We sell size 30 steep-taper tool holders (SK30, DIN 69871), and customers keep asking for the pull stud to go with them: the knob that screws into the small end so the machine's drawbar can grab the holder. I'd like our own, to DIN 69872 form A, the type with coolant through it. About 4,000 a year in lots of a few hundred, and under €6 each to make.

Most of the interface is fixed. Measured from the holder's end face, the gripper pulls at 19 mm and the drawbar's nose knocks the holder loose at 24 mm, both ±0.1. It wants a 13 mm head on a 9 mm neck (each 0/-0.1), a pulling face 15° from square and a 30° lead-in, with the neck clear from 11 to 17.5 mm. The collar is 17 mm, for a 14 mm spanner. The holder has a 13 H7 counterbore 5.5 mm deep with a 0.2 mm chamfer at its mouth, then M12 x 1.75, with 24 mm of depth in all from its hardened end face. Don't ask for more than 30 N m of tightening, or the small end swells and the holder rocks in the spindle.

The strongest drawbars pull 9.8 kN. The stud mustn't work loose under that, and mustn't break at 20 kN. It should last 500,000 tool changes, at up to 20,000 rpm. Coolant comes at up to 70 bar, and I want at least 8 l/min at 20 bar. It lives in coolant mist and may sit on a shelf for months first, so think about rust. If one lets go, a spinning tool comes out, so strength comes before cost.

## Design

**What the spindle and holder leave open**

The gripper fixes the head and neck; the holder fixes the pilot and thread. Still open are the material, the hardness, the bore, every transition between diameters, and the way it is made. All heights below count from the seating face, upward positive.

Three loads matter: 9.8 kN of pull at every tool change, up to 30 N m of tightening, and a single 20 kN overload. The stud carries tension and does not drive the tool.

**Design decisions**

1. **One solid body.** The alternative is a hardened head and sleeve clamped by a screw. Inside a 9 mm neck, an M6 screw is about the largest that leaves a useful sleeve. It has 20.1 mm² of stress area, or 16.3 mm² with a 2.2 mm coolant hole. At 20 kN that is 20,000 / 16.3 = 1,230 MPa, above the yield of even a 12.9 screw. A solid neck with the same hole has π/4 × (9² - 2.2²) = 59.8 mm² and sees 334 MPa.

2. **Hard skin, tough thread: 16MnCr5, case-hardened.** The pulling face rubs on the fingers at every change, while the thread must not be brittle. A steel hardened throughout can suit only one of these. I ask for 56 to 60 HRC on the working faces, with a case 0.4 to 0.7 mm deep, and mask the thread so that it stays below 45 HRC. This common grade has no nickel or molybdenum to pay for, which helps the €6 aim. I estimate the core's yield at about 700 MPa.

3. **A head that leads in, then bears.** The 30° cone is 2.4 mm long. It gives the fingers 1.4 mm of lead per side and leaves a flat about 9.6 mm across on top for the drawbar's nose. The pulling face has its outer corner at 19 mm, rounded R0.3 because the fingers ride over it. An R1 fillet joins it to the neck. Between these radii the face projects 37.5 mm², so 9.8 kN gives 261 MPa if the fingers bear all round. Gaps between the fingers raise that, which is another reason for the hard case.

4. **A neck that widens gradually.** The neck is the smallest section in the pull's path: 9,800 / 59.8 = 164 MPa. At its foot it runs through an R2 blend into a 45° cone down to the collar, instead of meeting a square step. The blend ends at about 8.3 mm. The fingers need the neck clear down to 11 mm, so they stay off it.

5. **Two opposite flats in the collar.** They are 14 mm across and run out in the cone at 5 mm height. The head and pilot are both 13 mm, so the flats clear them by 0.5 mm a side. As an opposite pair they add no unbalance. One of them carries the type, "69872 A", in figures 1.8 mm high and 0.2 mm deep. They start 1.1 mm above the seat, so they take nothing from it.

6. **A seat that stops square.** The collar, not the thread's tip, stops the travel and so sets the pulling height. A plain R0.5 fillet between seat and pilot would foul the counterbore, whose edge is chamfered only 0.2 mm. The corner is therefore undercut to 12.4 mm diameter over 1.1 mm, with R0.5 radii. The upper radius is ground in one curve with the seat, so no step is left; it meets the seat 0.2 mm outside the pilot, level with the chamfer's outer edge, and curves clear of it from there. After the flats and edge break, 53 mm² of seat remains.

7. **A short pilot.** It is 13 h6 and ends at -4.8 mm, which leaves 0.7 mm to the counterbore's floor. The 0.4 mm chamfer at its end helps it enter.

8. **A relief below the thread's root.** It is 9.5 mm in diameter against a 9.8 mm root, so the threading tool runs out freely. R1 and R3 radii lead into and out of it. Its area is 67.1 mm², more than the neck's.

9. **Thread length from the hole.** The tip is at -20 mm, 4 mm short of the available depth, so it cannot bottom. Between the 30° end cones there are 7.7 mm of full crests, or 4.4 turns. The R0.25 root softens the notch.

10. **Preload above the pull: 25 to 30 N m, oiled.** The torque per newton is 0.16 × pitch + 0.58 × 10.86 × friction + 7.4 × friction.
    - At friction 0.12 this is 1.92 mm, so the preload is 13.0 to 15.6 kN.
    - At 0.15, 25 N m still gives 10.7 kN, above 9.8 kN.
    - At 0.08, 30 N m gives 21.8 kN: 325 MPa of tension in the relief, about 370 MPa with torsion, and 411 MPa on the seat.

11. **A 2.2 mm bore.** Its area is 3.8 mm². Water at 20 bar would leave at 63 m/s; with a flow coefficient of 0.7 that is 10 l/min. A larger bore would take area from the neck for flow nobody asked for. Each end opens to 2.65 mm at 60°, which gives the grinding centres a seat.

**From 18 mm bar to a ground stud**

Cold heading would save steel, but the waist between head and collar cannot leave a plain heading die. Bar costs little here: a 47 mm length weighs 94 g for a 35 g stud. Turning also needs no dedicated dies for 4,000 a year.

1. Lathe, head end: face, countersink, drill 23 mm deep, turn the head, neck, cone and rim, part off. Leave 0.15 mm a side on faces to be ground.
2. Lathe, threaded end, soft jaws on the neck: face, countersink, drill to meet the first hole, turn, undercut, cut the thread. Drilling from both ends halves the depth of a hole 20 diameters long.
3. Mill both flats in one holding. They are open at both ends, so the cutter runs straight through. Engrave the type on one of them.
4. Tumble off the burrs.
5. Mask the thread, carburise, quench and temper.
6. Blacken with hot oxide. It hardly changes the size and avoids the hydrogen that plating can bring into hard steel.
7. Grind the lead-in, head, pulling face, neck, pilot and seat between centres, so they share one axis. The other faces are not ground, to save cost.
8. Inspect thread, profile and hardness, and check for cracks with magnetic particles.
9. Dip in rust-preventive oil.

There are no bought parts.

**Fitting it to the holder**

1. Check that the stud's type matches the machine.
2. Clean the thread, counterbore and both seats; oil the thread and seats lightly.
3. Start it by hand, with the holder locked in a fixture.
4. Tighten on the flats to 25 to 30 N m and see that the collar is seated.

**Check against the brief**

- **Gripper sizes:** met in the nominal sizes: 13, 9, 19 and 24 mm, 15° and 30°. The tolerances are for inspection.
- **Neck clear from 11 to 17.5 mm:** met; the plain 9 mm length runs from 8.3 to 17.7 mm.
- **Collar 17, spanner 14, counterbore, M12 and depth:** met: the collar and flats are drawn to size, the 13 h6 pilot uses 4.8 of the 5.5 mm, and the M12 tip 20 of the 24 mm.
- **30 N m limit:** met in what is asked for, 25 to 30 N m. The wrench must be set low enough that its error stays inside that.
- **Not working loose at 9.8 kN:** to be tested. By calculation the preload exceeds the pull up to friction 0.15, but with little to spare there for settling of the surfaces. Fitted dry, at about 0.2, 25 N m gives only 8.3 kN, so the oil matters, and the preload reached with it must be measured before release.
- **No break at 20 kN:** to be tested. Adding the whole pull to the highest preload, which overstates it, gives (21,800 + 20,000) / 67.1 = 623 MPa in the relief, about 650 MPa with torsion. That is below the estimated yield, but not by much. The core's yield must first be measured on hardened samples, and the stripping load of the 4.4 turns worked out; if either falls short, the stud needs a stronger steel.
- **500,000 changes:** to be tested, once fatigue has been worked out at the fillet under the head and at the first loaded thread.
- **20,000 rpm:** to be tested. The pilot can have 0.029 mm of clearance, so the stud can sit 0.015 mm off centre: 35 g × 0.015 = 0.5 g mm. The engraving takes about 0.008 g from one flat, 6.9 mm off the axis, which can add 0.06 g mm. Fast holders should be balanced with the stud fitted.
- **8 l/min at 20 bar:** about 10 by calculation; to be tested, as is sealing at 70 bar.
- **Rust:** to be tested. Grinding removes the oxide from the working faces, so they depend on oil, which coolant can wash off. Re-oiling in use and wrapping for the shelf are still to be settled.
- **€6:** not costed. The plain alloy steel, turning without dies, cut thread and limited grinding serve it, but a lot of a few hundred has yet to be priced.

Two weak spots remain. The seat is only 0.3 mm wide at the middle of each flat; if it dents there under the preload or leaks in the 70 bar test, the flats must start above the seat. And studs for other gripper systems share the M12 thread; nothing in this shape prevents a mix-up. A wrong stud can let the tool go, and the head and thread are both fixed, so the type is engraved on one of the flats, where it can be read before and after fitting. The mark only helps if the fitter reads it, and no stud should be sold without it.

design.py (build123d, millimetres) builds the pieces and their assembly, and ends with product, the parts list, where each made piece names the folder of its shop programs. Its other words: order: each copy with the way it comes from, and how far; stands: false if it is held, hung or bolted down; part_of: the larger machine; yearly: how many are made in a year; spec: the ratings, loads, sizes and flows of such a product.

FILE: design.py
from math import ceil, radians, tan

from build123d import *


# Heights count from the seating face, which bears on the tool holder.

# Knob, for the spindle's gripper: DIN 69872 form A, size 30
TOP_Z = 24
TOP_EDGE_R = 0.5
LEAD_IN_LENGTH = 2.4
LEAD_IN_ANGLE = 30  # from the axis
HEAD_D = 13  # 0/-0.1
PULL_Z = 19
PULL_EDGE_R = 0.3  # the gripper's fingers ride over it
PULL_ANGLE = 15  # from square to the axis
HEAD_FILLET_R = 1
NECK_D = 9  # 0/-0.1
NECK_BLEND_R = 2

# Flange, with flats for a 14 mm spanner
FLANGE_D = 17
RIM_Z = 3.5
RIM_EDGE_R = 0.5
CONE_ANGLE = 45
ACROSS_FLATS = 14  # 0/-0.1
EDGE_BREAK = 0.4

# Type, engraved in one flat: studs for other grippers share the thread
STROKES = [  # middles of a figure's strokes, in widths: clockwise from the top, then the crossbar
    (0, 1), (0.5, 0.5), (0.5, -0.5), (0, -1), (-0.5, -0.5), (-0.5, 0.5), (0, 0),
]
MARK = {  # the strokes that each figure uses
    "6": [0, 2, 3, 4, 5, 6], "9": [0, 1, 2, 3, 5, 6], "8": [0, 1, 2, 3, 4, 5, 6],
    "7": [0, 1, 2], "2": [0, 1, 3, 4, 6], " ": [], "A": [0, 1, 2, 4, 5, 6],
}
MARK_Z = 2  # middle of the figures
MARK_STEP = 1.2  # from one figure to the next
MARK_W = 0.8
MARK_STROKE = 0.2  # width and depth

# Shank, for the stud seat of a DIN 69871 SK30 holder
UNDERCUT_Z = -1.1
UNDERCUT_D = 12.4
UNDERCUT_R = 0.5  # ground in one with the seating face, so that no step is left
PILOT_D = 13  # h6
PILOT_Z = -4.8
PILOT_FILLET_R = 1
RELIEF_D = 9.5
RELIEF_Z = -8
RELIEF_BLEND_R = 3
TIP_Z = -20

# Thread: ISO metric M12 x 1.75 - 6g, right-hand
THREAD_D = 12
PITCH = 1.75
FLANK_ANGLE = 60
ROOT_D = 9.8
ROOT_R = 0.25
THREAD_END_ANGLE = 30  # from the axis

# Coolant bore of form A; its mouths take the grinder's centres
BORE_D = 2.2  # right through
MOUTH_D = 2.65
MOUTH_ANGLE = 60


def slope(angle):
    return tan(radians(angle))


TOP_D = HEAD_D - 2 * LEAD_IN_LENGTH * slope(LEAD_IN_ANGLE)
LAND_Z = TOP_Z - LEAD_IN_LENGTH
NECK_TOP_Z = PULL_Z - (HEAD_D - NECK_D) / 2 * slope(PULL_ANGLE)
NECK_FOOT_Z = RIM_Z + (FLANGE_D - NECK_D) / 2 / slope(CONE_ANGLE)
UNDERCUT_FLOOR_Z = UNDERCUT_Z + (PILOT_D - UNDERCUT_D) / 2
THREAD_END_LENGTH = (THREAD_D - RELIEF_D) / 2 / slope(THREAD_END_ANGLE)


def ring(part, d, z):
    """The circular edge of diameter d at height z."""
    circles = part.edges().filter_by(GeomType.CIRCLE).filter_by_position(Axis.Z, z - 0.01, z + 0.01)
    return min(circles, key=lambda edge: abs(edge.radius - d / 2))


def thread_groove():
    """One turn of the thread's groove, from z = 0; it stands a little past the crests."""
    apex, mouth = ROOT_D / 2 - ROOT_R, THREAD_D / 2 + 0.1
    half = (mouth - apex) * slope(FLANK_ANGLE / 2)
    with BuildPart() as groove:
        with BuildLine() as path:
            Helix(PITCH, PITCH, ROOT_D / 2)
        with BuildSketch(Plane.XZ) as vee:
            Polygon((apex, 0), (mouth, -half), (mouth, half), align=None)
            fillet(vee.vertices().sort_by(Axis.X)[0], ROOT_R)
        sweep(path=path.line, is_frenet=True)
    return groove.part


def make_pull_stud():
    outline = [
        (0, TOP_Z), (TOP_D, TOP_Z), (HEAD_D, LAND_Z), (HEAD_D, PULL_Z),  # head
        (NECK_D, NECK_TOP_Z), (NECK_D, NECK_FOOT_Z),  # neck
        (FLANGE_D, RIM_Z), (FLANGE_D, 0),  # flange
        (UNDERCUT_D, 0), (UNDERCUT_D, UNDERCUT_FLOOR_Z),  # undercut
        (PILOT_D, UNDERCUT_Z), (PILOT_D, PILOT_Z),  # pilot
        (RELIEF_D, PILOT_Z), (RELIEF_D, RELIEF_Z),  # thread relief
        (THREAD_D, RELIEF_Z - THREAD_END_LENGTH), (THREAD_D, TIP_Z + THREAD_END_LENGTH),  # thread
        (RELIEF_D, TIP_Z), (0, TIP_Z),  # tip
    ]
    groove = thread_groove()
    with BuildPart() as stud:
        with BuildSketch(Plane.XZ):
            Polygon(*[(d / 2, z) for d, z in outline], align=None)
        revolve(axis=Axis.Z)

        fillet(ring(stud, TOP_D, TOP_Z), TOP_EDGE_R)
        fillet(ring(stud, HEAD_D, PULL_Z), PULL_EDGE_R)
        fillet(ring(stud, NECK_D, NECK_TOP_Z), HEAD_FILLET_R)
        fillet(ring(stud, NECK_D, NECK_FOOT_Z), NECK_BLEND_R)
        fillet(ring(stud, FLANGE_D, RIM_Z), RIM_EDGE_R)
        fillet([ring(stud, UNDERCUT_D, z) for z in (0, UNDERCUT_FLOOR_Z)], UNDERCUT_R)
        fillet(ring(stud, RELIEF_D, PILOT_Z), PILOT_FILLET_R)
        fillet(ring(stud, RELIEF_D, RELIEF_Z), RELIEF_BLEND_R)
        chamfer([ring(stud, FLANGE_D, 0), ring(stud, PILOT_D, PILOT_Z)], EDGE_BREAK)

        # Thread, from ahead of the tip into the relief
        turns = range(-1, ceil((RELIEF_Z - TIP_Z) / PITCH))
        with Locations(*[Location((0, 0, TIP_Z + turn * PITCH), -90) for turn in turns]):
            add(groove, mode=Mode.SUBTRACT)

        # Spanner flats, which run out in the cone
        with BuildSketch(), PolarLocations(ACROSS_FLATS / 2, 2):
            Rectangle(FLANGE_D, FLANGE_D, align=(Align.MIN, Align.CENTER))
        extrude(amount=NECK_FOOT_Z, mode=Mode.SUBTRACT)

        # Type, engraved in one flat
        with BuildSketch(Plane.YZ.offset(ACROSS_FLATS / 2)):
            for place, strokes in enumerate(MARK.values()):
                middle = (place - (len(MARK) - 1) / 2) * MARK_STEP
                for x, z in [STROKES[stroke] for stroke in strokes]:
                    with Locations((middle + x * MARK_W, MARK_Z + z * MARK_W)):
                        Rectangle(MARK_W + MARK_STROKE, MARK_STROKE, rotation=90 if x else 0)
        extrude(amount=-MARK_STROKE, mode=Mode.SUBTRACT)

        # Coolant bore, countersunk at each end
        with Locations(Plane.XY.offset(TOP_Z), Plane.YX.offset(-TIP_Z)):
            CounterSinkHole(BORE_D / 2, MOUTH_D / 2, counter_sink_angle=MOUTH_ANGLE)
    return stud.part


if __name__ == "__main__":
    assembly = Compound(children=[
        Location((0, 0, -TIP_Z)) * make_pull_stud(),  # Pull stud-1
    ])

product = {
    "name": "Pull stud DIN 69872 A, size 30, M12",
    "yearly": 4000,
    "part_of": "SK30 tool holder",
    "stands": False,  # screwed into the holder with 25 to 30 N m, oiled: 13 to 16 kN of preload, above the drawbar's pull
    "pieces": {
        "Pull stud": {
            "folder": "pull_stud",
            "material": "case-hardening steel 16MnCr5",
            "finish": "blackened steel",  # head, neck, pilot and seating face are ground bright
        },
    },
    "order": [{"put": ["Pull stud-1"]}],
    "spec": {
        "size": [ACROSS_FLATS, FLANGE_D, TOP_Z - TIP_Z],
        "grams": 35,
        "mates": [["Pull stud-1", "SK30 pull stud"], ["Pull stud-1", "M12"]],
        # The drawbar's highest pull; it acts all round the pulling face, not at one point
        "loads": [{"on": "Pull stud-1", "newtons": 9800, "way": [0, 0, 1], "at": [0, 0, PULL_Z - TIP_Z]}],
        "flows": [{"of": "coolant", "bar": 70, "in": [0, 0, TOP_Z - TIP_Z - 1], "out": [0, 0, 1], "bore": BORE_D}],
    },
}
